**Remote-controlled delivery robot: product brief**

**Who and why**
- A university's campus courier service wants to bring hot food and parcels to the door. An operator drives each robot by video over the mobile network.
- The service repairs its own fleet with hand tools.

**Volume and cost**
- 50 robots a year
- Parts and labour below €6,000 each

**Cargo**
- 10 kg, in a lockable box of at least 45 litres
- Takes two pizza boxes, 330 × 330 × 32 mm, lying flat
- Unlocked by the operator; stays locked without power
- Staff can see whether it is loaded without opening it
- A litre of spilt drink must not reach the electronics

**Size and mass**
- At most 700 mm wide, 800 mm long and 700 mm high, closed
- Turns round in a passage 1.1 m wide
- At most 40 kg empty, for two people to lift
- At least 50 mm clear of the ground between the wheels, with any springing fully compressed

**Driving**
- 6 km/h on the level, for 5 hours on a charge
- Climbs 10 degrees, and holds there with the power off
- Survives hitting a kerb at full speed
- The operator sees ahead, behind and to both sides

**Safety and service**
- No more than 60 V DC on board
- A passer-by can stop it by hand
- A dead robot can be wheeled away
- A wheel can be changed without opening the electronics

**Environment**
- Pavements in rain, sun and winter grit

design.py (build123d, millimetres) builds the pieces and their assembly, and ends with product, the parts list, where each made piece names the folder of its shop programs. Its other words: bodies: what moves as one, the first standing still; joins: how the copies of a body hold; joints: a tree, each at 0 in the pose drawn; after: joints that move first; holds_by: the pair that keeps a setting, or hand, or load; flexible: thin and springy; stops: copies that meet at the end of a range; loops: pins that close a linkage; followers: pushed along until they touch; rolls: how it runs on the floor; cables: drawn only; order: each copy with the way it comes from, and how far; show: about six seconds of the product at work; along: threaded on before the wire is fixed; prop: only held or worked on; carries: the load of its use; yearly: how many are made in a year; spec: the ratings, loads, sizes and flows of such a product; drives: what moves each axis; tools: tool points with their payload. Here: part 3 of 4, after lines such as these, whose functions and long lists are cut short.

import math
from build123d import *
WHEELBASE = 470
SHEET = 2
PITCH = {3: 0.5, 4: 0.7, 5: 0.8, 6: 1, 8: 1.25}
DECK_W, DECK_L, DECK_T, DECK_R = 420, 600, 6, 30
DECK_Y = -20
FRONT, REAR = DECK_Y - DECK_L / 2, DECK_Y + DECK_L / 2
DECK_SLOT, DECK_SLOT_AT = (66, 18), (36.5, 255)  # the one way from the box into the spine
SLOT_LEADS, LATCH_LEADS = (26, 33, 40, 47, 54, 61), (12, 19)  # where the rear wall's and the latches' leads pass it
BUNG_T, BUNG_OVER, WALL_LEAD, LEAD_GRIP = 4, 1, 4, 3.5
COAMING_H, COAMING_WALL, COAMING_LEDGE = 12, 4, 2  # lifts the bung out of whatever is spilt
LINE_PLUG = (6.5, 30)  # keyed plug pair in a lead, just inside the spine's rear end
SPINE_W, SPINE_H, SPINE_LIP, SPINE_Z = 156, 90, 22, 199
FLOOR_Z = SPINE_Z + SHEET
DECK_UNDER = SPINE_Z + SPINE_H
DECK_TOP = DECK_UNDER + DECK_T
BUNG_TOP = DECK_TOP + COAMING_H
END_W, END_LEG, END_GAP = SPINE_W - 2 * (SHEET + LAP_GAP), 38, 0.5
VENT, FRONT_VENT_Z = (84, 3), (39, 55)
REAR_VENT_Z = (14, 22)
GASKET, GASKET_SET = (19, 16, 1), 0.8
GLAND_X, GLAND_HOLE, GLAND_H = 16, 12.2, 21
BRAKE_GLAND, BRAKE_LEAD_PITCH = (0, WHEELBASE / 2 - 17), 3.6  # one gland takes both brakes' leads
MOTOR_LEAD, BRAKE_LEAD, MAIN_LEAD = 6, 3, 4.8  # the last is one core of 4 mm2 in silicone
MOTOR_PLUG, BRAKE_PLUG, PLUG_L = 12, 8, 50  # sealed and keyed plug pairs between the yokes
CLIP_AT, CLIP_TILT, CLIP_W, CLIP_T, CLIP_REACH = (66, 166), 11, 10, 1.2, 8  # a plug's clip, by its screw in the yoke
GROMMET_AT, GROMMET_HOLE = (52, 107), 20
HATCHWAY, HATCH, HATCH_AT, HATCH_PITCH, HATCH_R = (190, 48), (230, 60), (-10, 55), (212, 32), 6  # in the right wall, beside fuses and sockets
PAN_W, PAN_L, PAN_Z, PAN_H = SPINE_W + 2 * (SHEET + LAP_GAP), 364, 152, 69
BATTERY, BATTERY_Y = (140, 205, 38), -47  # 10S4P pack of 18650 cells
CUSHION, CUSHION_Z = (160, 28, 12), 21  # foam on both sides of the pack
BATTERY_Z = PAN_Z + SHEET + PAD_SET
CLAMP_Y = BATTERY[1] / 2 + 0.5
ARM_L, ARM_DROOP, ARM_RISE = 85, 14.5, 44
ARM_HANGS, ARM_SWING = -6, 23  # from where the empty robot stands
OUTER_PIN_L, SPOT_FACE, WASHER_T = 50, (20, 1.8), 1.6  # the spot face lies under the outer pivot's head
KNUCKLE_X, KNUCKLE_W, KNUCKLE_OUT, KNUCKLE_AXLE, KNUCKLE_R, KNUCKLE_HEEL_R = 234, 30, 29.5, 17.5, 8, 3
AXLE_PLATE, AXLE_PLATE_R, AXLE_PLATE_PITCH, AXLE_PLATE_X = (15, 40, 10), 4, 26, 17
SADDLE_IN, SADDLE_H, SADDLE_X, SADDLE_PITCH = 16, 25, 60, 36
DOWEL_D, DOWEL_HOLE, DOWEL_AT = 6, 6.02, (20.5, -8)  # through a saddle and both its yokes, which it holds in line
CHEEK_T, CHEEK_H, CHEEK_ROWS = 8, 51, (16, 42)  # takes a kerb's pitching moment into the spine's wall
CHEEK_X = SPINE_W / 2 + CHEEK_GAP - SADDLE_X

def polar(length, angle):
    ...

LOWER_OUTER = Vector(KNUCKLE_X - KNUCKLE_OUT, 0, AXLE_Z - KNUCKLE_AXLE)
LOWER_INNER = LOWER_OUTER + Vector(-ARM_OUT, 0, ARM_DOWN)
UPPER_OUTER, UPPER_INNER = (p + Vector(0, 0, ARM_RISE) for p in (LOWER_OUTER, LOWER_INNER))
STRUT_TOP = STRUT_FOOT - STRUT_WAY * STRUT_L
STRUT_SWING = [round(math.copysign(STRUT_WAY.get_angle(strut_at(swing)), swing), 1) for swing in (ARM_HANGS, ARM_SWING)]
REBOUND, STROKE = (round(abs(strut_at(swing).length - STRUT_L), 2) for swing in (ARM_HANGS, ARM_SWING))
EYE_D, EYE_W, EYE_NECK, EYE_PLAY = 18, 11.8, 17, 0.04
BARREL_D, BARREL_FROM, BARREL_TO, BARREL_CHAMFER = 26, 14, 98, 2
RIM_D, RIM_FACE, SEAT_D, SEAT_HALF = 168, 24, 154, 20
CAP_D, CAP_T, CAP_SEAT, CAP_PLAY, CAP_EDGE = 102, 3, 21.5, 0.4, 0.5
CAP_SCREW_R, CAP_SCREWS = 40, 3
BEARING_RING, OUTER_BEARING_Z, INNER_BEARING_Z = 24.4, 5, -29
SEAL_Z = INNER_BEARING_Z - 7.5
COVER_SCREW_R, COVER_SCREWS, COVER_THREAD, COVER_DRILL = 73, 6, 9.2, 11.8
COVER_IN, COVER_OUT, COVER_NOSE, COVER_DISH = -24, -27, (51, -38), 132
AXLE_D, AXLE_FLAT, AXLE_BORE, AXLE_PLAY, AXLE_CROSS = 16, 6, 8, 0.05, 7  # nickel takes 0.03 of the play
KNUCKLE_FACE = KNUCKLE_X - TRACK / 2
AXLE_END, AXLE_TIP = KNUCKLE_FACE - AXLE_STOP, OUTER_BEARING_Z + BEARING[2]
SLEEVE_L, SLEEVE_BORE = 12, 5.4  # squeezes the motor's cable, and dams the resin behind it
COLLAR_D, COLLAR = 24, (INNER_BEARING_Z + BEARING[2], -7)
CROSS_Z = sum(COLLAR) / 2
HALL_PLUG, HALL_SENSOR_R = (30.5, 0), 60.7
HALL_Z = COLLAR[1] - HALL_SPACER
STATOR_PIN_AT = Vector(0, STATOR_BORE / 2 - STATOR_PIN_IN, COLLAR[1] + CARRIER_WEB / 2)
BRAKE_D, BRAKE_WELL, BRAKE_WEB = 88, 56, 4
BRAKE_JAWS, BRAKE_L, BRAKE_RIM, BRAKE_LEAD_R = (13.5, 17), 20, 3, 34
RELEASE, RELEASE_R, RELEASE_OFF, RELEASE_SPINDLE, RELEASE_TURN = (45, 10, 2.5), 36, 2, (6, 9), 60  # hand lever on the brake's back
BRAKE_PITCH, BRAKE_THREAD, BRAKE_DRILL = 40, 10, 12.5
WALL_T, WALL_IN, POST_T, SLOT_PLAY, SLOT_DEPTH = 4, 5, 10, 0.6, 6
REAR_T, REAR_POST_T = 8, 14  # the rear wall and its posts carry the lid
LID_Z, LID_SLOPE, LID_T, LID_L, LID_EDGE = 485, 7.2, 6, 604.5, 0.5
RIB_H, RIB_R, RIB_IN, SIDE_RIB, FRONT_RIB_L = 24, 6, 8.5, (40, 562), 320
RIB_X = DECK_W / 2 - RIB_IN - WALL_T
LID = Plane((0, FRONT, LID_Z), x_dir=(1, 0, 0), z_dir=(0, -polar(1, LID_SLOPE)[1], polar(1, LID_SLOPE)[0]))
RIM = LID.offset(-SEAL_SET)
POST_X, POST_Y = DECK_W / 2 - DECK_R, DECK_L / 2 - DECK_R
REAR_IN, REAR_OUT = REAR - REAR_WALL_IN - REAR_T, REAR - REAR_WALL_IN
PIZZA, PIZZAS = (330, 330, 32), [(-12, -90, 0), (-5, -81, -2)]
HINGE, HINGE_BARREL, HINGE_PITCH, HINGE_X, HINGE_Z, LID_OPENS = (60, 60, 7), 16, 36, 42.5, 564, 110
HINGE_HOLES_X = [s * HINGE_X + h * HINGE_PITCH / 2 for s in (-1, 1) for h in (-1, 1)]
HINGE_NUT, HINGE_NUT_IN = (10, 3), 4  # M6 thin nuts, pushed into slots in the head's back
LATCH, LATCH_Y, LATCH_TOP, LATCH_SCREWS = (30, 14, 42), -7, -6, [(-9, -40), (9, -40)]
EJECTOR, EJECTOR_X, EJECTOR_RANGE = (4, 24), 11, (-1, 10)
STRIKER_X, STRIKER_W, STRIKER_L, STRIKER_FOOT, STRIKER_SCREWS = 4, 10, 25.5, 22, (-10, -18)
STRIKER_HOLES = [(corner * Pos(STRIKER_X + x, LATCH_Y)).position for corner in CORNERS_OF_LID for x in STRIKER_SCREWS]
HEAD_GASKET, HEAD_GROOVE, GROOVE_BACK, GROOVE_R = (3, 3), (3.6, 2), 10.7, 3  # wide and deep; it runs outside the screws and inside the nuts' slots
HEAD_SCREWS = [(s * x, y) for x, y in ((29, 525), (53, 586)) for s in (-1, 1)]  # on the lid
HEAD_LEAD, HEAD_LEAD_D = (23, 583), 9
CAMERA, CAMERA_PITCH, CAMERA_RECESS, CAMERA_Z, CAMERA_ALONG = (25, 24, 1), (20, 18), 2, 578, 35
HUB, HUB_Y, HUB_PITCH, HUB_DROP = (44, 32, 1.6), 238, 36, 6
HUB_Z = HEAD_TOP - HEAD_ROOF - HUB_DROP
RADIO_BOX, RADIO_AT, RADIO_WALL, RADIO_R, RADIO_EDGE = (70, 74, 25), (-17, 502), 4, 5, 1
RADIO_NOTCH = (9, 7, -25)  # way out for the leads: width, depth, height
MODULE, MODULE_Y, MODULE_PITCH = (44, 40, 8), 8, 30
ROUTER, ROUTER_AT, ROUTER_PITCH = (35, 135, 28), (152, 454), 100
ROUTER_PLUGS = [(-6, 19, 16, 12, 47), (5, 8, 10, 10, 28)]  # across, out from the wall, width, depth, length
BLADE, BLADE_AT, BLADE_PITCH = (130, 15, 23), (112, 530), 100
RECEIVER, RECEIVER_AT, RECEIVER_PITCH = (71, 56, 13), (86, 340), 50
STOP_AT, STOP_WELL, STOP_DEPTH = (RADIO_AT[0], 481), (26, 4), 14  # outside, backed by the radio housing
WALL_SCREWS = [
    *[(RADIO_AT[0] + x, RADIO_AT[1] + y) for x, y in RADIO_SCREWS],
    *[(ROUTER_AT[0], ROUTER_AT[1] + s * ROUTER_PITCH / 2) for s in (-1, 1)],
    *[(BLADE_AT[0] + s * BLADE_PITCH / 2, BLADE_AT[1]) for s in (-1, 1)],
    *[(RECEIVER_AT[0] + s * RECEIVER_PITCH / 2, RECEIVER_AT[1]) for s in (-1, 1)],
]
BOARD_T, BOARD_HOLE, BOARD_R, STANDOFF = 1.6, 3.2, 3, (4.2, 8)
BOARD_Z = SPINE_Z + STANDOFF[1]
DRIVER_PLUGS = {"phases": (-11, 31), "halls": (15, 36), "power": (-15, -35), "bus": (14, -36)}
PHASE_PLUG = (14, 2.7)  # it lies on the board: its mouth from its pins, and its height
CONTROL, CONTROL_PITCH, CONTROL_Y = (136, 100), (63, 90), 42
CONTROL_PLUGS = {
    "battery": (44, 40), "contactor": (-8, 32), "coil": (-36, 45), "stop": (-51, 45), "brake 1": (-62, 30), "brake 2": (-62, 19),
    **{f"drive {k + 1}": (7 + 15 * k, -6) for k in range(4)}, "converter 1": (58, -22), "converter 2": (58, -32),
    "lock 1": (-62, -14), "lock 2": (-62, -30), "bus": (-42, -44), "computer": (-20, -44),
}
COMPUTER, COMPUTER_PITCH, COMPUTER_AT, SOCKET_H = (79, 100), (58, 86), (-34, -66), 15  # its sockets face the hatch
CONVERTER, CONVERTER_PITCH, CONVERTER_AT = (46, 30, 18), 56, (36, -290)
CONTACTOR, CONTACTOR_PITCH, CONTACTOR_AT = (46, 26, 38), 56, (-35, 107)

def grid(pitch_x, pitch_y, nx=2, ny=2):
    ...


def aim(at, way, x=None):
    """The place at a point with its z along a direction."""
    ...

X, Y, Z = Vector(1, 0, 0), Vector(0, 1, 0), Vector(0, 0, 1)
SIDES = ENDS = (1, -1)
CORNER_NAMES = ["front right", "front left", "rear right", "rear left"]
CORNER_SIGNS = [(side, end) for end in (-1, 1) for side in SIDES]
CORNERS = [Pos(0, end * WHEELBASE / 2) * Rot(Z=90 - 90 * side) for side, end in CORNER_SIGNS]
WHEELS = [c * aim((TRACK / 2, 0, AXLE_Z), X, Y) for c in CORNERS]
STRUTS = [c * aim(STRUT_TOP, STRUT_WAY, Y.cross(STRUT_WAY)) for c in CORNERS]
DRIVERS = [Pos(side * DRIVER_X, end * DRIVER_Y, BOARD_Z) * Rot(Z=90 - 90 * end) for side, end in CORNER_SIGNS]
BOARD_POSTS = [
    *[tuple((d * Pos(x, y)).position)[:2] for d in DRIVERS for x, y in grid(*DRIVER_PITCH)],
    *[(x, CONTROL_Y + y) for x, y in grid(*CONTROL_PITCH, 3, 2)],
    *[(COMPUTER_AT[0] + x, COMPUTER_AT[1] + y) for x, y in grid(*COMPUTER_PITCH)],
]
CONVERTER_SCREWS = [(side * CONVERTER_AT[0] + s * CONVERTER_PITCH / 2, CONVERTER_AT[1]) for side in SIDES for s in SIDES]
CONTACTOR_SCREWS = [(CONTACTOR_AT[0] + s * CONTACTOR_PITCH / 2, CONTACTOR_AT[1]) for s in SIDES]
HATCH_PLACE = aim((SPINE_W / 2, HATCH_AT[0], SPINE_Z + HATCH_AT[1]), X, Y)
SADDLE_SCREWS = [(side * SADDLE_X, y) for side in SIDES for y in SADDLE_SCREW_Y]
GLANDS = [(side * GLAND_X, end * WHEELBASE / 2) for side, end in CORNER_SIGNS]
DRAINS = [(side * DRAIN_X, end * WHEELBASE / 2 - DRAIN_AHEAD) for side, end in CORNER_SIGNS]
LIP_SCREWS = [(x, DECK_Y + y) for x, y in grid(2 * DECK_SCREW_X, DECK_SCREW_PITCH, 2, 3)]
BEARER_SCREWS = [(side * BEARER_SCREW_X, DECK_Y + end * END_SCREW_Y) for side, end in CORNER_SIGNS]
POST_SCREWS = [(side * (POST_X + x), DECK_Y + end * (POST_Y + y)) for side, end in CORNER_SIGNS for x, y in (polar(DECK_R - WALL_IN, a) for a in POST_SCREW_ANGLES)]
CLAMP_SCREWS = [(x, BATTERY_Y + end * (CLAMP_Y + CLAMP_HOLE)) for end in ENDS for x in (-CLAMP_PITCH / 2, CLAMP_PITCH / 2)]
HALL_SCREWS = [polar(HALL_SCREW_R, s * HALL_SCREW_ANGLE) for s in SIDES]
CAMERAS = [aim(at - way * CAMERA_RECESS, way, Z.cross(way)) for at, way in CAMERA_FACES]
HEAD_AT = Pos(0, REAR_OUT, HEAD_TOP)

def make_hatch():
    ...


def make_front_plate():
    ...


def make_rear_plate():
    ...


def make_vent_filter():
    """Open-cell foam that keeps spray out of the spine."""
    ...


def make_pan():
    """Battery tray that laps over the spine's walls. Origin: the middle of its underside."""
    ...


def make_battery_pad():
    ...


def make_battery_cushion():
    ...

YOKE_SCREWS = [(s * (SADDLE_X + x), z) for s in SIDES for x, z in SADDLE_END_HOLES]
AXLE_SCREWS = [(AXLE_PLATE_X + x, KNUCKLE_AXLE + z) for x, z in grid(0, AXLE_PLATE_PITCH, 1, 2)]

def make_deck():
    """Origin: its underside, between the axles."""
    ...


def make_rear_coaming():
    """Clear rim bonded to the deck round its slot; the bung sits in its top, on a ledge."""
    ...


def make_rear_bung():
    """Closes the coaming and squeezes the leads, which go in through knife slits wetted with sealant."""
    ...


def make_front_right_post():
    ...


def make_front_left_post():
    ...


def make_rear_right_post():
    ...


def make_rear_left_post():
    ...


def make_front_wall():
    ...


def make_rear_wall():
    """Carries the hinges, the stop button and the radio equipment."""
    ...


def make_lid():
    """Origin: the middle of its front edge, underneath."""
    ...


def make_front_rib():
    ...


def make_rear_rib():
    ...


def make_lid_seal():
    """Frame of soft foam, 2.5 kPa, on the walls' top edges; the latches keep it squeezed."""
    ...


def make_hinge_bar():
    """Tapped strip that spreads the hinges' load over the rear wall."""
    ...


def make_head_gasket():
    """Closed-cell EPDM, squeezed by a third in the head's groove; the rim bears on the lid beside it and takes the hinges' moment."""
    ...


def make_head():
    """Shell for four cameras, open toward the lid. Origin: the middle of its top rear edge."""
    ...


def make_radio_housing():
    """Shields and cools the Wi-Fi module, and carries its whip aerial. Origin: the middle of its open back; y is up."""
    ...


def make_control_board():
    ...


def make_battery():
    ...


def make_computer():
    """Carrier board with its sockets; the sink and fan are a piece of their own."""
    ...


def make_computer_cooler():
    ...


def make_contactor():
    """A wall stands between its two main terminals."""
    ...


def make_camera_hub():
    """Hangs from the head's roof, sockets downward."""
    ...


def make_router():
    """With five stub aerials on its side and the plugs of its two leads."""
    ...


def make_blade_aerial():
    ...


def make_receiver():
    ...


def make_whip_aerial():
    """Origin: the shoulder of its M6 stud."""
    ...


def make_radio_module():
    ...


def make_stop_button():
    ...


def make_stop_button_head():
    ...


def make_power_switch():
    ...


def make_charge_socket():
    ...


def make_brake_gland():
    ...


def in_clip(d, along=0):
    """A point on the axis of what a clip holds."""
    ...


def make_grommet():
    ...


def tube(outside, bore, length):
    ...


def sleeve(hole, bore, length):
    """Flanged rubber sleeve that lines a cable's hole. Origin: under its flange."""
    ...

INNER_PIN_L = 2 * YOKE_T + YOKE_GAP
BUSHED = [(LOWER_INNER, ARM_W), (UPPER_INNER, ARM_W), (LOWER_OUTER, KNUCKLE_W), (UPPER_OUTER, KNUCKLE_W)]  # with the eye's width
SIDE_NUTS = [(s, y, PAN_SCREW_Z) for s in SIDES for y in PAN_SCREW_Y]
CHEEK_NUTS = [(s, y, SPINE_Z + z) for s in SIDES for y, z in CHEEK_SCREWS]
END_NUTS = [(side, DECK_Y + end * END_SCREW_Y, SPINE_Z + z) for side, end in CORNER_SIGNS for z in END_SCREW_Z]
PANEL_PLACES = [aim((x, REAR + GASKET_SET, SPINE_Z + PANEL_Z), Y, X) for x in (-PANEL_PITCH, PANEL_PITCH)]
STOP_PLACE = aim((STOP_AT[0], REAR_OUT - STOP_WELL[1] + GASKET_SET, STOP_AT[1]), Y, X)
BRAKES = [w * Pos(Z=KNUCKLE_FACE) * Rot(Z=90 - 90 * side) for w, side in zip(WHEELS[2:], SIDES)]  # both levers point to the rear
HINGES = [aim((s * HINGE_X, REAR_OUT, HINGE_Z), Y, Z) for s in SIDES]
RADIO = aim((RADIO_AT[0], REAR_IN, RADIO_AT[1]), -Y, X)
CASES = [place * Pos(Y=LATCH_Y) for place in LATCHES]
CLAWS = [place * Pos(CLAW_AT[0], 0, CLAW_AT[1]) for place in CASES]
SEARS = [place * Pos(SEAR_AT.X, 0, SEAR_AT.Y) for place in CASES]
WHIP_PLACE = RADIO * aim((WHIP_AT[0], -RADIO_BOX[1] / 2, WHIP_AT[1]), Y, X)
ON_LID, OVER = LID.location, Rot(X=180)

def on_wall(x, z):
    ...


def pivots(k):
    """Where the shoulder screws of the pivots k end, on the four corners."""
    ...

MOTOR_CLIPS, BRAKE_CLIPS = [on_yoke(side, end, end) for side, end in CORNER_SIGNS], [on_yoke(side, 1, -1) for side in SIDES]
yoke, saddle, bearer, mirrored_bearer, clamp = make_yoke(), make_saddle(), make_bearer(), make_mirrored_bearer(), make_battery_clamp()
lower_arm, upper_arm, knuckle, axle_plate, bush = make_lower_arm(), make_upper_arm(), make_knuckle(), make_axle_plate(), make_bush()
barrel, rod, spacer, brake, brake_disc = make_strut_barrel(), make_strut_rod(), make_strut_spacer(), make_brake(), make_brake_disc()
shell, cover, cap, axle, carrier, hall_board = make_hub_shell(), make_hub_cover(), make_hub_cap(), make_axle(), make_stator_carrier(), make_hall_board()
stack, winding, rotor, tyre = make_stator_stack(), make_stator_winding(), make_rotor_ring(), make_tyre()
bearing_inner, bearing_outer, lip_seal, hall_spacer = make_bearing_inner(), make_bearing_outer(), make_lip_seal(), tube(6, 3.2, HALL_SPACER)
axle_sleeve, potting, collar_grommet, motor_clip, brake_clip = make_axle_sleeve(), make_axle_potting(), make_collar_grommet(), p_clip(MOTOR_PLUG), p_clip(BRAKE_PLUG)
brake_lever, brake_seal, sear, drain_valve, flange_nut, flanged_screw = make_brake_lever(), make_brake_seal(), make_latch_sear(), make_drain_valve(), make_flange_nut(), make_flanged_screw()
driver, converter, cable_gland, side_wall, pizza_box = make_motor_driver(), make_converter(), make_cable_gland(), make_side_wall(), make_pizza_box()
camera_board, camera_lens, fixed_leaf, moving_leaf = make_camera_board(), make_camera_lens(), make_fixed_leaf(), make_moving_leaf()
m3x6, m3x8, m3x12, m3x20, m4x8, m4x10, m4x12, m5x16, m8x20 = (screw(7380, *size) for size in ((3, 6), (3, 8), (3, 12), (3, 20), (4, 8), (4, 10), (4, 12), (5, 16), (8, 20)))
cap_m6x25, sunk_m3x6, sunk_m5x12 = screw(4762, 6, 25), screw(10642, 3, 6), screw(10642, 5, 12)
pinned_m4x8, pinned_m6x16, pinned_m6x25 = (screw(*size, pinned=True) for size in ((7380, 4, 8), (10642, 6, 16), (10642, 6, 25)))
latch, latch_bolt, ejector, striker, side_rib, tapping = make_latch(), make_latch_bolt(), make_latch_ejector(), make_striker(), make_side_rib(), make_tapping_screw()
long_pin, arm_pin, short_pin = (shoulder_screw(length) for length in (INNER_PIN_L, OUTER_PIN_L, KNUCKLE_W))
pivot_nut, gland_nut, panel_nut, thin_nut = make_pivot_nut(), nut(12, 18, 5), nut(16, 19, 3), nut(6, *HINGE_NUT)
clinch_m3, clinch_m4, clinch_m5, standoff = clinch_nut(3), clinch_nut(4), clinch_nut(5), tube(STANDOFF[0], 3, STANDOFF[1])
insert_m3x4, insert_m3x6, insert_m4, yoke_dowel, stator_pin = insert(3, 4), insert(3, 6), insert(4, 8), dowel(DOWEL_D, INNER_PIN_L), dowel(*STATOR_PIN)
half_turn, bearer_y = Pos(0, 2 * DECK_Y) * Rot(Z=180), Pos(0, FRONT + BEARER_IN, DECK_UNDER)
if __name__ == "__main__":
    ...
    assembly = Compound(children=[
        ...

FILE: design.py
        HATCH_PLACE * make_hatch(),  # Hatch-1
        *[HATCH_PLACE * Pos(x, y, -SHEET) * OVER * clinch_m4 for x, y in grid(*HATCH_PITCH)],  # Hatch nut
        *[HATCH_PLACE * Pos(x, y, SHEET) * pinned_m4x8 for x, y in grid(*HATCH_PITCH)],  # Hatch screw
        Pos(0, FRONT, SPINE_Z) * make_front_plate(),  # Front plate-1
        half_turn * Pos(0, FRONT, SPINE_Z) * make_rear_plate(),  # Rear plate-1
        *[turn * aim((0, FRONT + SHEET, SPINE_Z + sum(vents) / 2), Y, X) * make_vent_filter() for turn, vents in ((Pos(), FRONT_VENT_Z), (half_turn, REAR_VENT_Z))],  # Vent filter
        *[turn * bearer_y * bearer for turn in (Pos(), half_turn)],  # Bearer
        *[turn * bearer_y * mirrored_bearer for turn in (Pos(), half_turn)],  # Mirrored bearer
        Pos(Z=PAN_Z) * make_pan(),  # Battery pan-1
        Pos(0, BATTERY_Y, PAN_Z + SHEET) * make_battery_pad(),  # Battery pad-1
        *[aim((s * (PAN_W / 2 - SHEET), BATTERY_Y, PAN_Z + CUSHION_Z), X * -s, Y) * make_battery_cushion() for s in SIDES],  # Battery cushion
        Pos(0, BATTERY_Y, BATTERY_Z) * make_battery(),  # Battery-1
        *[Pos(0, BATTERY_Y + end * CLAMP_Y, PAN_Z + SHEET) * Rot(Z=90 - 90 * end) * clamp for end in ENDS],  # Battery clamp
        *[Pos(x, y, PAN_Z + 2 * SHEET) * clinch_m4 for x, y in CLAMP_SCREWS],  # Clamp nut
        *[Pos(x, y, PAN_Z) * OVER * m4x8 for x, y in CLAMP_SCREWS],  # Clamp screw
        *[aim((s * (SPINE_W / 2 - SHEET), y, z), X * -s) * clinch_m4 for s, y, z in SIDE_NUTS],  # Pan nut
        *[aim((s * PAN_W / 2, y, z), X * s) * m4x8 for s, y, z in SIDE_NUTS],  # Pan screw
        *[aim((s * (END_W / 2 - SHEET), y, z), X * -s) * clinch_m4 for s, y, z in END_NUTS],  # End nut
        *[aim((s * (SPINE_W / 2 + SHEET), y, z), X * s) * m4x10 for s, y, z in END_NUTS],  # End screw
        *[Pos(x, y, DECK_UNDER - SHEET) * OVER * clinch_m5 for x, y in LIP_SCREWS + BEARER_SCREWS],  # Deck nut
        *[Pos(x, y, SPINE_Z) * standoff for x, y in BOARD_POSTS],  # Standoff
        *[place * driver for place in DRIVERS],  # Motor driver
        Pos(0, CONTROL_Y, BOARD_Z) * make_control_board(),  # Control board-1
        Pos(*COMPUTER_AT, BOARD_Z) * make_computer(),  # Computer-1
        Pos(*COMPUTER_AT, BOARD_Z) * make_computer_cooler(),  # Computer cooler-1
        *[Pos(x, y, BOARD_Z + BOARD_T) * m3x6 for x, y in BOARD_POSTS],  # Board screw
        *[Pos(s * CONVERTER_AT[0], CONVERTER_AT[1], FLOOR_Z) * converter for s in SIDES],  # Converter
        *[Pos(x, y, SPINE_Z) * OVER * clinch_m3 for x, y in CONVERTER_SCREWS],  # Converter nut
        *[Pos(x, y, FLOOR_Z + SHEET) * m3x6 for x, y in CONVERTER_SCREWS],  # Converter screw
        Pos(*CONTACTOR_AT, FLOOR_Z) * make_contactor(),  # Contactor-1
        *[Pos(x, y, SPINE_Z) * OVER * clinch_m3 for x, y in CONTACTOR_SCREWS],  # Contactor nut
        *[Pos(x, y, FLOOR_Z + SHEET) * m3x6 for x, y in CONTACTOR_SCREWS],  # Contactor screw
        *[Pos(x, y, SPINE_Z) * OVER * cable_gland for x, y in GLANDS],  # Cable gland
        Pos(*BRAKE_GLAND, SPINE_Z) * OVER * make_brake_gland(),  # Brake gland-1
        *[Pos(x, y, FLOOR_Z) * gland_nut for x, y in (*GLANDS, BRAKE_GLAND)],  # Gland nut
        Pos(*GROMMET_AT, SPINE_Z) * make_grommet(),  # Grommet-1
        STOP_PLACE * make_stop_button(),  # Stop button-1
        STOP_PLACE * make_stop_button_head(),  # Stop button head-1
        PANEL_PLACES[0] * make_power_switch(),  # Power switch-1
        PANEL_PLACES[1] * make_charge_socket(),  # Charge socket-1
        *[place * Pos(Z=-GASKET_SET) * tube(*GASKET) for place in (*PANEL_PLACES, STOP_PLACE)],  # Panel gasket
        *[place * Pos(Z=-GASKET_SET - thick) * OVER * panel_nut for place, thick in zip((*PANEL_PLACES, STOP_PLACE), (SHEET, SHEET, REAR_T - STOP_WELL[1]))],  # Panel nut
        *[aim((0, end * WHEELBASE / 2 + s * INNER_PIN_L / 2, SPINE_Z), Y * -s, X * s) * yoke for end in (-1, 1) for s in (-1, 1)],  # Yoke
        *[c * Pos(SADDLE_X, 0, SPINE_Z) * saddle for c in CORNERS],  # Saddle

        *[c * aim((SADDLE_X + DOWEL_AT[0], -INNER_PIN_L / 2, SPINE_Z + DOWEL_AT[1]), Y) * yoke_dowel for c in CORNERS],  # Yoke dowel
        *[aim((x, end * WHEELBASE / 2 + s * INNER_PIN_L / 2, SPINE_Z + z), Y * s) * m5x16 for end in (-1, 1) for s in (-1, 1) for x, z in YOKE_SCREWS],  # Yoke screw
        *[place * motor_clip for place in MOTOR_CLIPS],  # Motor plug clip
        *[place * brake_clip for place in BRAKE_CLIPS],  # Brake plug clip
        *[place * Pos(Z=2 * CLIP_T) * m4x10 for place in MOTOR_CLIPS + BRAKE_CLIPS],  # Clip screw
        *[Pos(x, y, FLOOR_Z) * flanged_screw for x, y in SADDLE_SCREWS],  # Saddle screw
        *[aim((s * (SPINE_W / 2 - SHEET), y, z), X * -s) * flange_nut for s, y, z in CHEEK_NUTS],  # Cheek nut
        *[aim((s * (SADDLE_X + CHEEK_X + CHEEK_T), y, z), X * s) * m8x20 for s, y, z in CHEEK_NUTS],  # Cheek screw
        *[c * Pos(LOWER_INNER) * Rot(Y=ARM_DROOP) * lower_arm for c in CORNERS],  # Lower arm
        *[c * Pos(UPPER_INNER) * Rot(Y=ARM_DROOP) * upper_arm for c in CORNERS],  # Upper arm
        *[c * Pos(LOWER_OUTER) * knuckle for c in CORNERS],  # Knuckle
        *[c * aim(at + Y * (s * wide / 2), Y * s) * bush for c in CORNERS for at, wide in BUSHED for s in ENDS],  # Bush
        *[place * long_pin for place in pivots(slice(0, 3))],  # Inner pivot
        *[place * arm_pin for place in pivots(slice(3, 5))],  # Outer pivot
        *[place * short_pin for place in pivots(slice(5, 6))],  # Strut pivot
        *[place * OVER * pivot_nut for place in pivots(slice(6))],  # Pivot nut
        *[place * barrel for place in STRUTS],  # Strut barrel
        *[place * rod for place in STRUTS],  # Strut rod
        *[c * aim(STRUT_TOP + Y * (s * EYE_W / 2), Y * s) * spacer for c in CORNERS for s in ENDS],  # Strut spacer
        *[place * brake for place in BRAKES],  # Brake
        *[place * brake_disc for place in BRAKES],  # Brake disc
        *[place * Pos(X=RELEASE_R) * brake_lever for place in BRAKES],  # Brake lever
        *[place * Pos(Z=COVER_OUT - KNUCKLE_FACE) * brake_seal for place in BRAKES],  # Brake seal
        *[place * Pos(0, s * BRAKE_PITCH / 2, BRAKE_WEB) * m4x12 for place in BRAKES for s in SIDES],  # Brake screw
        *[c * aim(LOWER_OUTER + Vector(AXLE_PLATE_X, AXLE_FLAT, KNUCKLE_AXLE), Y, X) * axle_plate for c in CORNERS],  # Axle plate
        *[c * aim(LOWER_OUTER + Vector(x, AXLE_FLAT + AXLE_PLATE[2], z), Y) * cap_m6x25 for c in CORNERS for x, z in AXLE_SCREWS],  # Axle screw
        *[w * axle for w in WHEELS],  # Axle
        *[w * Pos(Z=AXLE_END) * OVER * axle_sleeve for w in WHEELS],  # Axle sleeve
        *[w * Pos(Z=AXLE_END + SLEEVE_L) * potting for w in WHEELS],  # Axle potting
        *[w * aim((COLLAR_D / 2, 0, CROSS_Z), X) * collar_grommet for w in WHEELS],  # Collar grommet
        *[w * carrier for w in WHEELS],  # Stator carrier
        *[w * aim(STATOR_PIN_AT, Y) * stator_pin for w in WHEELS],  # Stator pin
        *[w * stack for w in WHEELS],  # Stator stack
        *[w * winding for w in WHEELS],  # Stator winding
        *[w * Pos(Z=HALL_Z - BOARD_T) * hall_board for w in WHEELS],  # Hall board
        *[w * Pos(x, y, HALL_Z) * hall_spacer for w in WHEELS for x, y in HALL_SCREWS],  # Hall spacer
        *[w * Pos(x, y, HALL_Z - BOARD_T) * OVER * m3x20 for w in WHEELS for x, y in HALL_SCREWS],  # Hall screw
        *[w * Pos(Z=z) * bearing_inner for w in WHEELS for z in (OUTER_BEARING_Z, INNER_BEARING_Z)],  # Bearing inner ring
        *[w * Pos(Z=z) * bearing_outer for w in WHEELS for z in (OUTER_BEARING_Z, INNER_BEARING_Z)],  # Bearing outer ring
        *[w * Pos(Z=SEAL_Z) * lip_seal for w in WHEELS],  # Lip seal
        *[w * shell for w in WHEELS],  # Hub shell
        *[w * rotor for w in WHEELS],  # Rotor ring
        *[w * cover for w in WHEELS],  # Hub cover
        *[w * Pos(Z=CAP_SEAT) * cap for w in WHEELS],  # Hub cap
        *[w * tyre for w in WHEELS],  # Tyre
        *[w * p * Pos(Z=-RIM_FACE) * OVER * m4x12 for w in WHEELS for p in PolarLocations(COVER_SCREW_R, COVER_SCREWS)],  # Cover screw
        *[w * p * Pos(Z=CAP_SEAT + CAP_T) * sunk_m3x6 for w in WHEELS for p in PolarLocations(CAP_SCREW_R, CAP_SCREWS)],  # Cap screw
        Pos(Z=DECK_UNDER) * make_deck(),  # Deck-1
        *[Pos(x, y, DECK_TOP) * sunk_m5x12 for x, y in LIP_SCREWS + BEARER_SCREWS],  # Deck screw
        *[Pos(x, y, DECK_UNDER) * drain_valve for x, y in DRAINS],  # Drain valve
        Pos(POST_X, DECK_Y - POST_Y, DECK_TOP) * make_front_right_post(),  # Front right post-1
        Pos(-POST_X, DECK_Y - POST_Y, DECK_TOP) * make_front_left_post(),  # Front left post-1
        Pos(POST_X, DECK_Y + POST_Y, DECK_TOP) * make_rear_right_post(),  # Rear right post-1
        Pos(-POST_X, DECK_Y + POST_Y, DECK_TOP) * make_rear_left_post(),  # Rear left post-1
        *[Pos(x, y, DECK_TOP) * OVER * insert_m4 for x, y in POST_SCREWS],  # Post insert
        *[Pos(x, y, DECK_UNDER) * OVER * m4x12 for x, y in POST_SCREWS],  # Post screw
        *[aim((s * (DECK_W / 2 - WALL_IN) - WALL_T / 2, DECK_Y, DECK_TOP), X, Y) * side_wall for s in SIDES],  # Side wall
        aim((0, FRONT + WALL_IN + WALL_T / 2, DECK_TOP), -Y, X) * make_front_wall(),  # Front wall-1
        aim((0, REAR_OUT, DECK_TOP), -Y, X) * make_rear_wall(),  # Rear wall-1
        RIM.location * Pos(Y=LID_L / 2) * make_lid_seal(),  # Lid seal-1
        *[place * latch for place in CASES],  # Latch
        *[place * latch_bolt for place in CLAWS],  # Latch bolt
        *[place * sear for place in SEARS],  # Latch sear
        *[place * Pos(X=EJECTOR_X) * ejector for place in CASES],  # Latch ejector
        *[place * aim((x, -LATCH[1] / 2, z), Y) * insert_m3x6 for place in CASES for x, z in LATCH_SCREWS],  # Latch insert
        *[place * aim((x, LATCH[1] / 2, z), Y) * m3x20 for place in CASES for x, z in LATCH_SCREWS],  # Latch screw
        Pos(*DECK_SLOT_AT, DECK_TOP) * make_rear_coaming(),  # Rear coaming-1
        Pos(*DECK_SLOT_AT, BUNG_TOP - BUNG_T) * make_rear_bung(),  # Rear bung-1
        RADIO * make_radio_housing(),  # Radio housing-1
        RADIO * Pos(0, MODULE_Y, RADIO_BOX[2] - RADIO_WALL) * OVER * make_radio_module(),  # Radio module-1
        *[RADIO * Pos(s * MODULE_PITCH / 2, MODULE_Y, RADIO_BOX[2]) * m3x8 for s in SIDES],  # Module screw
        WHIP_PLACE * make_whip_aerial(),  # Whip aerial-1
        WHIP_PLACE * Pos(Z=RADIO_WALL) * thin_nut,  # Aerial nut-1
        on_wall(*ROUTER_AT) * make_router(),  # Router-1
        on_wall(*BLADE_AT) * make_blade_aerial(),  # Blade aerial-1
        on_wall(*RECEIVER_AT) * make_receiver(),  # Receiver-1
        *[aim((x, REAR_OUT, z), Y) * m3x12 for x, z in WALL_SCREWS],  # Wall screw
        on_wall(0, HINGE_Z - HINGE_PITCH / 2) * make_hinge_bar(),  # Hinge bar-1
        *[place * fixed_leaf for place in HINGES],  # Fixed leaf
        *[place * moving_leaf for place in HINGES],  # Moving leaf
        *[aim((x, REAR_OUT + HINGE[2], HINGE_Z - HINGE_PITCH / 2), Y) * pinned_m6x25 for x in HINGE_HOLES_X],  # Lower hinge screw
        *[aim((x, REAR_OUT + HINGE[2], HINGE_Z + HINGE_PITCH / 2), Y) * pinned_m6x16 for x in HINGE_HOLES_X],  # Upper hinge screw
        *[aim((x, REAR_OUT - HINGE_NUT_IN, HINGE_Z + HINGE_PITCH / 2), -Y, Z) * thin_nut for x in HINGE_HOLES_X],  # Hinge nut
        ON_LID * make_lid(),  # Lid-1
        *[ON_LID * aim((s * (RIB_X + WALL_T / 2) - WALL_T / 2, sum(SIDE_RIB) / 2, 0), X, Y) * side_rib for s in SIDES],  # Side rib
        ON_LID * aim((0, RIB_IN + WALL_T, 0), -Y, X) * make_front_rib(),  # Front rib-1
        ON_LID * aim((0, SIDE_RIB[1], 0), -Y, X) * make_rear_rib(),  # Rear rib-1
        *[place * Pos(X=STRIKER_X) * striker for place in CASES],  # Striker
        *[ON_LID * Pos(hole) * OVER * insert_m3x4 for hole in STRIKER_HOLES],  # Striker insert
        *[ON_LID * Pos(hole - Z * SHEET) * OVER * m3x6 for hole in STRIKER_HOLES],  # Striker screw
        ON_LID * Pos(*HEAD_LEAD, LID_T) * sleeve(HEAD_LEAD_D, LEAD_GRIP, LID_T),  # Lid grommet-1
        HEAD_AT * make_head(),  # Head-1
        ON_LID * Pos(Z=LID_T + HEAD_GROOVE[1] - HEAD_GASKET[1]) * make_head_gasket(),  # Head gasket-1
        *[ON_LID * Pos(x, y, LID_T) * OVER * insert_m4 for x, y in HEAD_SCREWS],  # Head insert
        *[ON_LID * Pos(x, y) * OVER * m4x12 for x, y in HEAD_SCREWS],  # Head screw
        *[place * camera_board for place in CAMERAS],  # Camera board
        *[place * camera_lens for place in CAMERAS],  # Camera lens
        *[place * Pos(x, y, CAMERA[2]) * tapping for place in CAMERAS for x, y in grid(*CAMERA_PITCH)],  # Camera screw
        Pos(0, HUB_Y, HUB_Z) * make_camera_hub(),  # Camera hub-1
        *[Pos(s * HUB_PITCH / 2, HUB_Y, HUB_Z - HUB[2]) * OVER * tapping for s in SIDES],  # Hub screw
        *[Pos(x, y, DECK_TOP + k * PIZZA[2]) * Rot(Z=turn) * pizza_box for k, (x, y, turn) in enumerate(PIZZAS)],  # Pizza box
    ])


def copies(name, count, k=0):
    """Names of the k-th batch of so many copies."""
    return [f"{name}-{k * count + i + 1}" for i in range(count)]


def made(name, material, finish, **more):
    return {name: {"folder": name.lower().replace(" ", "_"), "material": material, "finish": finish, **more}}


def standard(size, *names, finish="stainless steel"):
    return {name: {"bought": size, "finish": finish} for name in names}


def unit(name, what, material, finish, grams, *threads):
    return {name: {"bought": what, "material": material, "finish": finish, "grams": grams, **({"threads": list(threads)} if threads else {})}}


def thread(male, d, pitch, start, end):
    return {"male": male, "d": d, "pitch": pitch, "from": list(start), "to": list(end)}


def back_threads(spots):
    return [thread(False, 3, PITCH[3], (x, y, 0), (x, y, 6)) for x, y in spots]


def put(what, way=None, travel=20):
    return {"put": [what] if isinstance(what, str) else what, **({"from": list(way), "travel": travel} if way else {})}


def lead(d, finish, *way):
    return {"d": d, "finish": finish, "through": [[body, list(at), list(Vector(heading).normalized())] for body, at, heading in way]}


def arch(d, finish, start, end, top):
    """A lead in the spine that rises from one plug and comes down into another."""
    start, end = Vector(start), Vector(end)
    middle = Vector((start.X + end.X) / 2, (start.Y + end.Y) / 2, top)
    return lead(d, finish, ("chassis", start, Z), ("chassis", middle, (end.X - start.X, end.Y - start.Y, 0)), ("chassis", end, -Z))


def spot(place, *at):
    return (place * Pos(*at)).position


def heading(place, *way):
    return spot(place, *way) - place.position


def control_plug(name):
    return Vector(CONTROL_PLUGS[name][0], CONTROL_Y + CONTROL_PLUGS[name][1], BOARD_Z + BOARD_T)


def driver_plug(k, name):
    return spot(DRIVERS[k], *DRIVER_PLUGS[name], BOARD_T)


def braked(k, name, count=1):
    """The copies of a brake's piece at a corner; only the rear ones have any."""
    return copies(name, count, k - 2) if k > 1 else []


def corner_bodies(k, name):
    bushes, nuts, pins = copies("Bush", 8, k), copies("Pivot nut", 6, k), copies("Outer pivot", 2, k)
    one = lambda *names: [f"{n}-{k + 1}" for n in names]
    return {
        f"{name} lower arm": one("Lower arm") + bushes[0:2] + [pins[0], nuts[3]],
        f"{name} upper arm": one("Upper arm") + bushes[2:4] + [pins[1], nuts[4]],
        f"{name} knuckle": one("Knuckle", "Strut pivot", "Axle plate", "Axle", "Axle sleeve", "Axle potting", "Collar grommet", "Stator carrier", "Stator pin", "Stator stack", "Stator winding", "Hall board") + bushes[4:8] + [nuts[5]]
        + copies("Axle screw", 2, k) + copies("Hall spacer", 2, k) + copies("Hall screw", 2, k) + copies("Bearing inner ring", 2, k) + braked(k, "Brake") + braked(k, "Brake seal") + braked(k, "Brake screw", 2),
        f"{name} barrel": one("Strut barrel") + copies("Strut spacer", 2, k),
        f"{name} rod": one("Strut rod"),
        f"{name} wheel": one("Hub shell", "Rotor ring", "Hub cover", "Hub cap", "Tyre", "Lip seal") + copies("Bearing outer ring", 2, k) + copies("Cover screw", COVER_SCREWS, k) + copies("Cap screw", CAP_SCREWS, k)
        + braked(k, "Brake disc"),
        **{f"{name} brake lever": [lever] for lever in braked(k, "Brake lever")},
    }


def corner_joins(k):
    n, eyes = k + 1, ("Lower arm", "Upper arm", "Knuckle", "Knuckle")
    return [
        *[[bush, f"{eyes[i // 2]}-{n}", "press"] for i, bush in enumerate(copies("Bush", 8, k))],
        *[[spacer, f"Strut barrel-{n}", "press"] for spacer in copies("Strut spacer", 2, k)],
        *[[ring, f"{seat}-{n}", "press"] for ring, seat in zip(copies("Bearing outer ring", 2, k), ("Hub shell", "Hub cover"))],
        *[[f"{a}-{n}", f"{b}-{n}", "press"] for a, b in (("Yoke dowel", "Saddle"), ("Axle sleeve", "Axle"), ("Collar grommet", "Axle"), ("Stator carrier", "Axle"), ("Stator pin", "Stator carrier"), ("Lip seal", "Hub cover"))],
        *[[f"{a}-{n}", f"{b}-{n}", "glue"] for a, b in (("Axle potting", "Axle"), ("Stator stack", "Stator carrier"), ("Rotor ring", "Hub shell"), ("Tyre", "Hub shell"))],
        *[[f"{lid}-{n}", f"Hub shell-{n}", "glue"] for lid in ("Hub cover", "Hub cap")],  # screwed down on sealant, which can be cut
        *[[seal, brake, "press"] for seal, brake in zip(braked(k, "Brake seal"), braked(k, "Brake"))],
    ]


def corner_joints(k, name):
    axis = [0, -CORNER_SIGNS[k][0], 0]
    hinge = lambda joint, on, moves, at, **more: {"name": f"{name} {joint}", "type": "hinge", "on": on, "moves": f"{name} {moves}", "at": list(spot(CORNERS[k], at)), "axis": axis, **more}
    return [
        hinge("suspension", "chassis", "lower arm", LOWER_INNER, range=[ARM_HANGS, ARM_SWING], holds_by=[f"Strut barrel-{k + 1}", f"Strut rod-{k + 1}"]),
        hinge("upper pivot", "chassis", "upper arm", UPPER_INNER, range=[ARM_HANGS, ARM_SWING]),
        hinge("knuckle pivot", f"{name} lower arm", "knuckle", LOWER_OUTER, range=[-ARM_SWING, -ARM_HANGS]),
        hinge("strut pivot", "chassis", "barrel", STRUT_TOP, range=STRUT_SWING),
        {"name": f"{name} strut", "type": "slide", "on": f"{name} barrel", "moves": f"{name} rod", "at": list(spot(STRUTS[k], 0, 0, BARREL_TO)), "axis": list(heading(STRUTS[k], 0, 0, 1)), "range": [-STROKE, REBOUND]},
        {"name": f"{name} wheel", "type": "hinge", "on": f"{name} knuckle", "moves": f"{name} wheel", "at": list(WHEELS[k].position), "axis": [1, 0, 0]},
        *[{"name": f"{name} brake release", "type": "hinge", "on": f"{name} knuckle", "moves": f"{name} brake lever", "at": list(spot(BRAKES[k - 2], RELEASE_R, 0, 0)), "axis": list(heading(BRAKES[k - 2], 0, 0, 1)),
           "range": [0, RELEASE_TURN], "holds_by": [lever, *braked(k, "Brake")]} for lever in braked(k, "Brake lever")],
    ]


def wheel_lead(k, d, before, clip, plug, entry):
    """From a knuckle, between the arms, to a plug pair whose inner half is clipped to a yoke, and up through a gland."""
    outer, inner = sorted((spot(clip, in_clip(plug, s * CLIP_W * 0.8)) for s in SIDES), key=lambda p: -abs(p.X))
    way, across = (inner - outer).normalized(), Y * (inner.Y - CORNERS[k].position.Y)
    between = ("chassis", spot(CORNERS[k], LOWER_INNER + Vector(10, 0, ARM_RISE / 2 - 4)) + across * 0.8, heading(CORNERS[k], -1, 0, 0.3) + across.normalized() * 0.15)
    ends = [("chassis", at, way) for at in (inner - way * PLUG_L, inner)]
    return [
        lead(d, "black rubber", *before, between, ends[0]), lead(plug, "black plastic", *ends),
        lead(d, "black rubber", ends[1], ("chassis", (entry.X, entry.Y, SPINE_Z - GLAND_H), Z), ("chassis", entry, Z))]


def brake_cables(k, name):
    """A brake has a plug of its own, so it stays on its knuckle when the wheel comes off."""
    brake, entry = BRAKES[k - 2], Vector(SIDES[k - 2] * BRAKE_LEAD_PITCH / 2, BRAKE_GLAND[1], FLOOR_Z + 8)
    before = [(f"{name} knuckle", spot(brake, -BRAKE_LEAD_R, 0, z), heading(brake, 0, 0, -1)) for z in (0, -KNUCKLE_OUT)]
    return [*wheel_lead(k, BRAKE_LEAD, before, BRAKE_CLIPS[k - 2], BRAKE_PLUG, entry), arch(BRAKE_LEAD, "black rubber", entry, control_plug(f"brake {k - 1}"), FLOOR_Z + 58)]


def corner_cables(k, name):
    knuckle, w, gland = f"{name} knuckle", WHEELS[k], Vector(*GLANDS[k], FLOOR_Z + 8)
    in_motor = lambda at, way: (knuckle, spot(w, *at), heading(w, *way))
    away = heading(DRIVERS[k], 0, 1, 0)
    mouth = driver_plug(k, "phases") + away * PHASE_PLUG[0] + Z * PHASE_PLUG[1]
    return [
        *(brake_cables(k, name) if braked(k, "Brake") else []),
        # The motor's half of the plug passes the knuckle's bore when a wheel is changed.
        *wheel_lead(k, MOTOR_LEAD, [in_motor((0, 0, z), (0, 0, -1)) for z in (CROSS_Z - 3, AXLE_END - 3)], MOTOR_CLIPS[k], MOTOR_PLUG, gland),
        lead(2, "yellow plastic", in_motor((0, 0, CROSS_Z - 6), (0, 0, 1)), in_motor((9, 0, CROSS_Z), (1, 0, 0)), in_motor((19, 22, -13), (0, 1, -0.1)), in_motor((18, 33, -16), (0, 1, -0.1)), in_motor((18, 38, -15.5), (0, 1, 0.2))),
        lead(1.5, "red plastic", in_motor((0, 2, CROSS_Z - 5), (0, 0, 1)), in_motor((9, 2, CROSS_Z), (1, 0, 0)), in_motor((HALL_PLUG[0] - 7, 0, CROSS_Z + 1), (1, 0, 0)), in_motor((*HALL_PLUG, HALL_Z), (0, 0, -1))),
        lead(4.5, "black rubber", ("chassis", gland, Z), ("chassis", ((gland.X + mouth.X) / 2, gland.Y + 15 * away.Y, gland.Z + 29), away),
             *[("chassis", mouth + away * y + Z * z, way) for y, z, way in ((54, 14, -Z), (40, 0, -away), (0, 0, -away))]),
        arch(2.5, "grey plastic", gland, driver_plug(k, "halls"), FLOOR_Z + 36),
        arch(4.5, "red plastic", control_plug(f"drive {k + 1}"), driver_plug(k, "power"), FLOOR_Z + 48 + 6 * k),
    ]


def corner_groups(k, name):
    """The hub motor, the strut and the bushed links of one corner are built aside."""
    n, along, out = k + 1, heading(CORNERS[k], 0, 1, 0), heading(WHEELS[k], 0, 0, 1)
    bushes, spacers, (outer, inner) = copies("Bush", 8, k), copies("Strut spacer", 2, k), zip(copies("Bearing inner ring", 2, k), copies("Bearing outer ring", 2, k))
    bushed = lambda first, last: [put(bushes[first:last:2], along, 12), put(bushes[first + 1:last:2], -along, 12)]
    return [
        {"group": f"{name} shell", "steps": [put(f"Hub shell-{n}"), put(list(outer), -out, 45), put(f"Rotor ring-{n}", -out, 40), put(f"Tyre-{n}", -out, 50)]},
        {"group": f"{name} cover", "steps": [put(f"Hub cover-{n}"), put(f"Lip seal-{n}", out, 25), put(list(inner), out, 20)]},
        {"group": f"{name} carrier", "steps": [put(f"Stator carrier-{n}"), put(f"Stator pin-{n}", Z, 10)]},
        {"group": f"{name} motor", "steps": [
            put(f"Axle-{n}"), put(f"Axle sleeve-{n}", -out), {"put": [f"Axle potting-{n}"], "in_place": "poured"}, put(f"Collar grommet-{n}", along, 10),
            put(f"@{name} carrier", out, 40), put([f"Stator stack-{n}", f"Stator winding-{n}"], out, 40),
            put(copies("Hall spacer", 2, k), -out, 15), put(f"Hall board-{n}", -out, 15), put(copies("Hall screw", 2, k), -out, 25),
            put(f"@{name} shell", out, 50), put(f"@{name} cover", -out, 80), put(copies("Cover screw", COVER_SCREWS, k), -out), put(f"Hub cap-{n}", out), put(copies("Cap screw", CAP_SCREWS, k), out)]},
        {"group": f"{name} strut", "steps": [put([f"Strut barrel-{n}", f"Strut rod-{n}"]), put(spacers[0], along, 10), put(spacers[1], -along, 10)]},
        {"group": f"{name} lower arm", "steps": [put(f"Lower arm-{n}"), *bushed(0, 2)]},
        {"group": f"{name} upper arm", "steps": [put(f"Upper arm-{n}"), *bushed(2, 4)]},
        {"group": f"{name} knuckle", "steps": [put(f"Knuckle-{n}"), *bushed(4, 8)]},
        {"group": f"{name} saddle", "steps": [put(f"Saddle-{n}"), put(f"Yoke dowel-{n}", along, 70)]},
    ]


def corner_steps(k, name):
    along, out = heading(CORNERS[k], 0, 1, 0), heading(CORNERS[k], 1, 0, 0)
    inner, outer, nuts = copies("Inner pivot", 3, k), copies("Outer pivot", 2, k), copies("Pivot nut", 6, k)
    return [
        put(f"@{name} lower arm", out, 30), put(inner[0], -along, 85), put(f"@{name} upper arm", out, 30), put(inner[1], -along, 85),
        put(f"@{name} knuckle", out, 30), put(outer, -along, 65), put(nuts[0:2] + nuts[3:5], along, 15),
    ]


def strut_steps(k, name):
    """A strut goes in after the cheek's screws, which it covers."""
    along = heading(CORNERS[k], 0, 1, 0)
    return [put(f"@{name} strut", Z, 95), put(copies("Inner pivot", 3, k)[2], -along, 85), put(f"Strut pivot-{k + 1}", -along, 45), put(copies("Pivot nut", 6, k)[2::3], along, 15)]


def wheel_steps(k, name):
    along, out = heading(CORNERS[k], 0, 1, 0), heading(CORNERS[k], 1, 0, 0)
    brake = [put(braked(k, "Brake") + braked(k, "Brake disc") + braked(k, "Brake lever"), out), put(braked(k, "Brake screw", 2), out, 30), put(braked(k, "Brake seal"), out)] if braked(k, "Brake") else []
    return [*brake, put(f"@{name} motor", out, 65), put(f"Axle plate-{k + 1}", along, 25), put(copies("Axle screw", 2, k), along, 25)]


def latch_steps(k):
    """Only the front posts have a latch."""
    return [put(what, heading(CASES[k], 0, 1, 0), 25) for what in (copies("Latch insert", 2, k), [f"Latch{part}-{k + 1}" for part in ("", " bolt", " sear", " ejector")], copies("Latch screw", 2, k))] if k < 2 else []


def axle_groups(i):
    """The plugs' clips are screwed to the yokes before these are paired."""
    screws, corners, motor = copies("Yoke screw", 8, i), (2 * i, 2 * i + 1), [copies("Motor plug clip", 2, i), copies("Clip screw", 2, i)]
    front, rear = ([copies("Brake plug clip", 2), copies("Clip screw", 2, 2)], motor) if i else (motor, [])
    return [
        {"group": f"rear yoke {i + 1}", "steps": [put(f"Yoke-{2 * i + 2}"), *[put(what, -Y) for what in rear]]},
        {"group": f"axle {i + 1}", "steps": [
            put(f"Yoke-{2 * i + 1}"), *[put(what, Y) for what in front], put([f"@{CORNER_NAMES[k]} saddle" for k in corners], Y), put(screws[:4], -Y), put(f"@rear yoke {i + 1}", Y), put(screws[4:], Y),
            *[step for k in corners for step in corner_steps(k, CORNER_NAMES[k])]]}]


def by_side(names, count, inward=False, travel=12):
    """Steps for copies that come from the right and from the left, in turns of so many."""
    return [put([n for i, n in enumerate(names) if (i // count) % 2 == k], X * (-s if inward else s), travel) for k, s in enumerate(SIDES)]


def plugged(d, finish, before, at, on, after):
    """A lead, and the plug pair that parts it."""
    plug = [("chassis", at, on), ("chassis", at + on * LINE_PLUG[1], on)]
    return [lead(d, finish, *before, *plug, *after), lead(LINE_PLUG[0], "black plastic", *plug)]


def down_into(end, on, z):
    """The last of a lead that runs along the spine at a height."""
    return [("chassis", Vector(end.X, end.Y, z) - on * 35, on), ("chassis", end, -Z)]


def into_socket(mouth, on):
    """The last of a lead that runs along the hatch, and turns down and into a socket of the computer."""
    return [("chassis", mouth + at, way) for at, way in ((Vector(50, 0, 48) - on * 24, on), (Vector(50, 0, 24), -Z), (X * 26, -X), (Vector(), -X))]


def through_deck(x, way, after):
    """A lead that comes a way through the box, passes the bung at x, and is plugged just under it."""
    y = DECK_SLOT_AT[1]
    below = [("chassis", (x, y, z), -Z) for z in (BUNG_TOP + 1, DECK_UNDER - 1)]
    return plugged(WALL_LEAD, "light grey plastic", [*way, *below], Vector(x, y - 18, UNDER_DECK), -Y, after)


def down_the_wall(k, after, *way):
    return through_deck(SLOT_LEADS[k], way, after)


def out_of_radio(k, z):
    """Through the housing's notch, and down."""
    return [("chassis", RADIO_EXIT + Vector(x, 0, z), X) for x in (-12, 0)] + [("chassis", (SLOT_LEADS[k], RADIO_EXIT.Y, RADIO_EXIT.Z - 18), -Z)]


def latch_lead(k, side):
    """Coil and switch, four cores: down the hollow of the post, and round the foot of the front, left and rear walls, bedded in silicone."""
    hollow, inset, z = polar(DECK_R - POST_T - 2.5, 45)[0], WALL_IN + (WALL_T + WALL_LEAD) / 2, DECK_TOP + (k + 0.5) * WALL_LEAD
    front, left, rear = FRONT + inset, inset - DECK_W / 2, REAR_IN - WALL_LEAD / 2
    way = [(spot(CASES[k], 0, 0, LATCH_TOP - LATCH[2]), -LID.z_dir), *[((side * (POST_X + hollow), DECK_Y - POST_Y - hollow, up), -Z) for up in (LID_Z - 100, z + 20)],
           *[((s * (POST_X - DECK_R), front, z), -X) for s in SIDES if side > 0], *[((left, DECK_Y - end * (POST_Y - DECK_R), z), Y) for end in ENDS],
           *[((x, rear, z), X) for x in (DECK_R - POST_X, -50)], ((LATCH_LEADS[0] - 15, DECK_SLOT_AT[1] + 5, z + COAMING_H + 13 + 3 * k), X)]
    return through_deck(LATCH_LEADS[k], [("chassis", *step) for step in way], down_into(control_plug(f"lock {k + 1}"), -Y, UNDER_DECK + 5 * (k + 1)))


def from_panel(d, finish, k, depth, end):
    at = spot(PANEL_PLACES[k], 0, 0, -depth)
    return plugged(d, finish, [("chassis", at, -Y)], at - Y * 10, -Y, down_into(end, -Y, at.Z))


def from_battery(d, finish, x, z):
    """From a socket in the pack's rear end, round a loop that lets the pan be lowered, and up through the grommet."""
    start, top = Vector(GROMMET_AT[0] + x, BATTERY_Y + BATTERY[1] / 2, BATTERY_Z + z), Vector(GROMMET_AT[0] + x, GROMMET_AT[1] + z / 2 - 7, FLOOR_Z + 6)
    loop = [((start.X, 140 + x, start.Z), Y), ((25, 167 + 2 * x, start.Z), -X), ((-2 - x, 138, start.Z), -Y), ((26, top.Y, start.Z + 4 - x), X)]
    return lead(d, finish, ("chassis", start, Y), *[("chassis", *step) for step in loop], ("chassis", top - Z * 12, Z), ("chassis", top, Z)), top


PLUS_LEAD, PLUS_TOP = from_battery(MAIN_LEAD, "red plastic", -3, 8)

MINUS_LEAD, MINUS_TOP = from_battery(MAIN_LEAD, "black plastic", 3, 8)
CHARGE_LEAD, CHARGE_TOP = from_battery(3.5, "black rubber", 3, 20)
SWITCH_LEAD, SWITCH_TOP = from_battery(3, "black rubber", -3, 20)
UNDER_DECK = DECK_UNDER - 18
COMPUTER_PORTS = [Vector(COMPUTER_AT[0] + COMPUTER[0] / 2, COMPUTER_AT[1] + y, BOARD_Z + BOARD_T + SOCKET_H / 2) for x, y in grid(0, 18, 1, 4)]
CONVERTER_ENDS = [[Vector(s * CONVERTER_AT[0] + x, CONVERTER_AT[1], FLOOR_Z + CONVERTER[2]) for x in (-18, 18)] for s in SIDES]
CONTACTOR_TOP = Vector(*CONTACTOR_AT, FLOOR_Z + CONTACTOR[2])
ROUTER_ENDS = [spot(on_wall(*ROUTER_AT), x, -ROUTER[1] / 2 - length, z) for x, z, wide, deep, length in ROUTER_PLUGS]
RADIO_EXIT = spot(RADIO, RADIO_BOX[0] / 2, RADIO_NOTCH[2], RADIO_NOTCH[1] / 2)
EACH, LOCKS = list(enumerate(CORNER_NAMES)), ["right latch", "left latch"]
WALLS = ["Side wall-1", "Side wall-2", "Front wall-1", "Rear wall-1"]
POSTS = ["Front right post-1", "Front left post-1", "Rear right post-1", "Rear left post-1"]
RIBS = ["Side rib-1", "Side rib-2", "Front rib-1", "Rear rib-1"]
FLOOR_NUTS = copies("Standoff", len(BOARD_POSTS)) + copies("Converter nut", 4) + copies("Contactor nut", 2)
BEARERS = ["Bearer-1", "Mirrored bearer-1", "Mirrored bearer-2", "Bearer-2"]
ALUMINIUM, BENT, CAST, STAINLESS = "aluminium 6061-T6", "aluminium 5052-H32", "aluminium A356", "stainless steel 304"
BLACK, ANODISED, PRINTED = "#161616 paint", "#1c1c1e anodised", "#18181a plastic"
STATOR = "frameless outrunner hub motor stator 120 x 24, 27 slots, keyway 3, 36 V 250 W, 14 N m peak"
HINGE_NAME = "torque hinge 60 x 60, 4 N m, with a stop at 110 degrees, for M6"
LATCH_NAME = "miniature rotary solenoid latch 12 V 6 W, 30 x 14 x 42, push to close, with forked claw and sear, holds 800 N, releases under 100 N, with a shut switch and an ejector of 22 to 18 N over 10 mm"
STRUT_NAME = "sealed oil spring damper 26 x 138, stroke 19, 14 N/mm, preload 47 N, 400 N s/m, with rod wiper and 10 mm polyurethane bump stop inside"
BRAKE_NAME = "enclosed flat spring-applied brake 6 N m, 88 x 20, pilot 26, hexagon bore 44, coil 24 V, 20 W to open and 3 W to hold, with a detented hand release on a sealed spindle and its switch"
PIVOT_STEEL, DARK_STAINLESS, FLAKE = "stainless steel 17-4 PH, hardened", "#2a2a2c oxidised stainless steel", "black zinc-flake coated steel"
STOP_NAME = "emergency stop button 16 mm, short one-piece body, 30 mm head, twist release, 2 NC"
PIVOT_THREAD, PANEL_THREAD = thread(True, 6, 1, (0, 0, -2.6), (0, 0, -11)), thread(True, 16, 1, (0, 0, 0), (0, 0, -9.5))

product = {
    "name": "Remote-controlled delivery robot",
    "yearly": 50,
    "pieces": {
        **made("Spine", BENT, BLACK), **made("Front plate", BENT, BLACK), **made("Rear plate", BENT, BLACK), **made("Hatch", BENT, BLACK),
        **made("Bearer", BENT, BLACK), **made("Mirrored bearer", BENT, BLACK), **made("Battery pan", BENT, BLACK),
        **made("Vent filter", "foam", "dark grey foam"), **made("Battery clamp", BENT, "aluminium"), **made("Battery pad", "foam", "dark grey foam"), **made("Battery cushion", "foam", "dark grey foam"),
        **made("Yoke", ALUMINIUM, ANODISED), **made("Saddle", ALUMINIUM, ANODISED),
        **made("Lower arm", ALUMINIUM, ANODISED), **made("Upper arm", ALUMINIUM, ANODISED),
        **made("Knuckle", ALUMINIUM, ANODISED), **made("Axle plate", ALUMINIUM, ANODISED),
        **made("Strut spacer", "acetal (POM)", "black plastic"),
        **made("Hub shell", CAST, "#e2e2e4 paint"), **made("Hub cover", CAST, BLACK), **made("Hub cap", "ASA", PRINTED),
        **made("Axle", "alloy steel 42CrMo4", "nickel"), **made("Stator carrier", ALUMINIUM, "aluminium"),
        **made("Hall board", "FR4", "green plastic"), **made("Motor driver", "FR4", "green plastic"), **made("Control board", "FR4", "green plastic"),
        **made("Deck", "plywood", "beech"),
        **made("Front right post", "PA12", PRINTED), **made("Front left post", "PA12", PRINTED), **made("Rear right post", "PA12", PRINTED), **made("Rear left post", "PA12", PRINTED),
        **made("Side wall", "PC", "clear"), **made("Front wall", "PC", "clear"), **made("Rear wall", "PC", "clear"), **made("Lid", "PC", "clear"),
        **made("Side rib", "PC", "clear"), **made("Front rib", "PC", "clear"), **made("Rear rib", "PC", "clear"),
        **made("Lid seal", "foam", "dark grey foam"), **made("Head gasket", "foam", "dark grey foam"),
        **made("Rear coaming", "PC", "clear"), **made("Rear bung", "silicone", "light grey rubber"),
        **made("Hinge bar", ALUMINIUM, ANODISED), **made("Striker", STAINLESS, "blackened steel"),
        **made("Head", "PA12", BLACK), **made("Radio housing", ALUMINIUM, ANODISED),
        **unit("Stator stack", STATOR, "laminated silicon steel", "steel", 820), **unit("Stator winding", STATOR, "copper", "copper", 300),
        **unit("Rotor ring", "frameless outrunner hub motor rotor 134 x 28, 30 magnets", "steel ring with neodymium magnets", "nickel", 520),
        **unit("Tyre", "airless tyre 9 x 2 with a cellular core, 228 x 50, for a 154 seat", "rubber", "#141414 rubber", 560),
        **unit("Lip seal", "rotary shaft seal 17 x 30 x 7, type A, nbr", "rubber", "black rubber", 7.4),
        **unit("Strut barrel", STRUT_NAME, "aluminium", ANODISED, 130), **unit("Strut rod", STRUT_NAME, "steel", "blackened steel", 45),
        **unit("Brake", BRAKE_NAME, "steel", "black paint", 550), **unit("Brake disc", BRAKE_NAME, "friction lining", "black plastic", 20), **unit("Brake lever", BRAKE_NAME, STAINLESS, "red paint", 14),
        **unit("Brake seal", "V-ring V-90A, for a shaft of 88 to 93, nbr", "rubber", "black rubber", 12),
        **unit("Motor plug clip", "weatherproof P-clip for a 12 mm plug, M4", "pa6", "black plastic", 0.95), **unit("Brake plug clip", "weatherproof P-clip for an 8 mm plug, M4", "pa6", "black plastic", 0.75),
        **unit("Drain valve", "flanged duckbill drain for an 8 mm hole", "silicone", "light grey rubber", 0.4),
        **unit("Saddle screw", "flanged button head screw M8 x 16, ISO 7380-2, 10.9", "alloy steel 10.9", FLAKE, 11, thread(True, 8, PITCH[8], (0, 0, 0), (0, 0, -16))),
        **unit("Cheek nut", "flange nut M8, smooth, class 8, zinc plated, DIN 6923", "steel, class 8", "zinc steel", 7.86, thread(False, 8, PITCH[8], (0, 0, 0), (0, 0, 8))),
        **unit("Bush", "flanged composite bush 8 x 10 x 9.5, flange 15", "mild steel strip with sintered bronze and PTFE lining", "tin-plated steel", 2.75),
        **unit("Pivot nut", "nylon-insert lock nut M6 with a captive washer 12 x 1.6, A4-80", "stainless steel 316", DARK_STAINLESS, 3.3, thread(False, 6, PITCH[6], (0, 0, WASHER_T), (0, 0, WASHER_T + 7))),
        **unit("Inner pivot", "shoulder screw 8 x 70, M6, ISO 7379, stainless 17-4 PH", PIVOT_STEEL, DARK_STAINLESS, 35, PIVOT_THREAD),
        **unit("Outer pivot", "shoulder screw 8 x 50, M6, ISO 7379, stainless 17-4 PH", PIVOT_STEEL, DARK_STAINLESS, 27, PIVOT_THREAD),
        **unit("Strut pivot", "shoulder screw 8 x 30, M6, ISO 7379, stainless 17-4 PH", PIVOT_STEEL, DARK_STAINLESS, 19, PIVOT_THREAD),
        **unit("Axle sleeve", "flanged cable sleeve for an 8 mm hole, bore 5.4, 12 long", "silicone", "black rubber", 0.4), **unit("Axle potting", "polyurethane potting resin", "polyurethane resin", "black plastic", 1.8),
        **unit("Collar grommet", "flanged cable grommet for a 7 mm hole, bore 5.6", "silicone", "black rubber", 0.2),
        **unit("Hall spacer", "aluminium round spacer M3 x 12, plain, outside 6", "aluminium", "aluminium", 0.7),
        **unit("Battery", "lithium-ion battery pack 10S4P, 36 V 13 Ah, 40 A, with protection board, thermistor, sockets for power and switch, and a charge port with fuse and blocking diode", "cells in a sealed sleeve", "#27457a plastic", 2150),
        **unit("Computer", "embedded video computer 100 x 79, 12 V 15 W", "circuit board", "#1d4a2c plastic", 90),
        **unit("Computer cooler", "embedded video computer 100 x 79, 12 V 15 W", "aluminium", "black paint", 85),
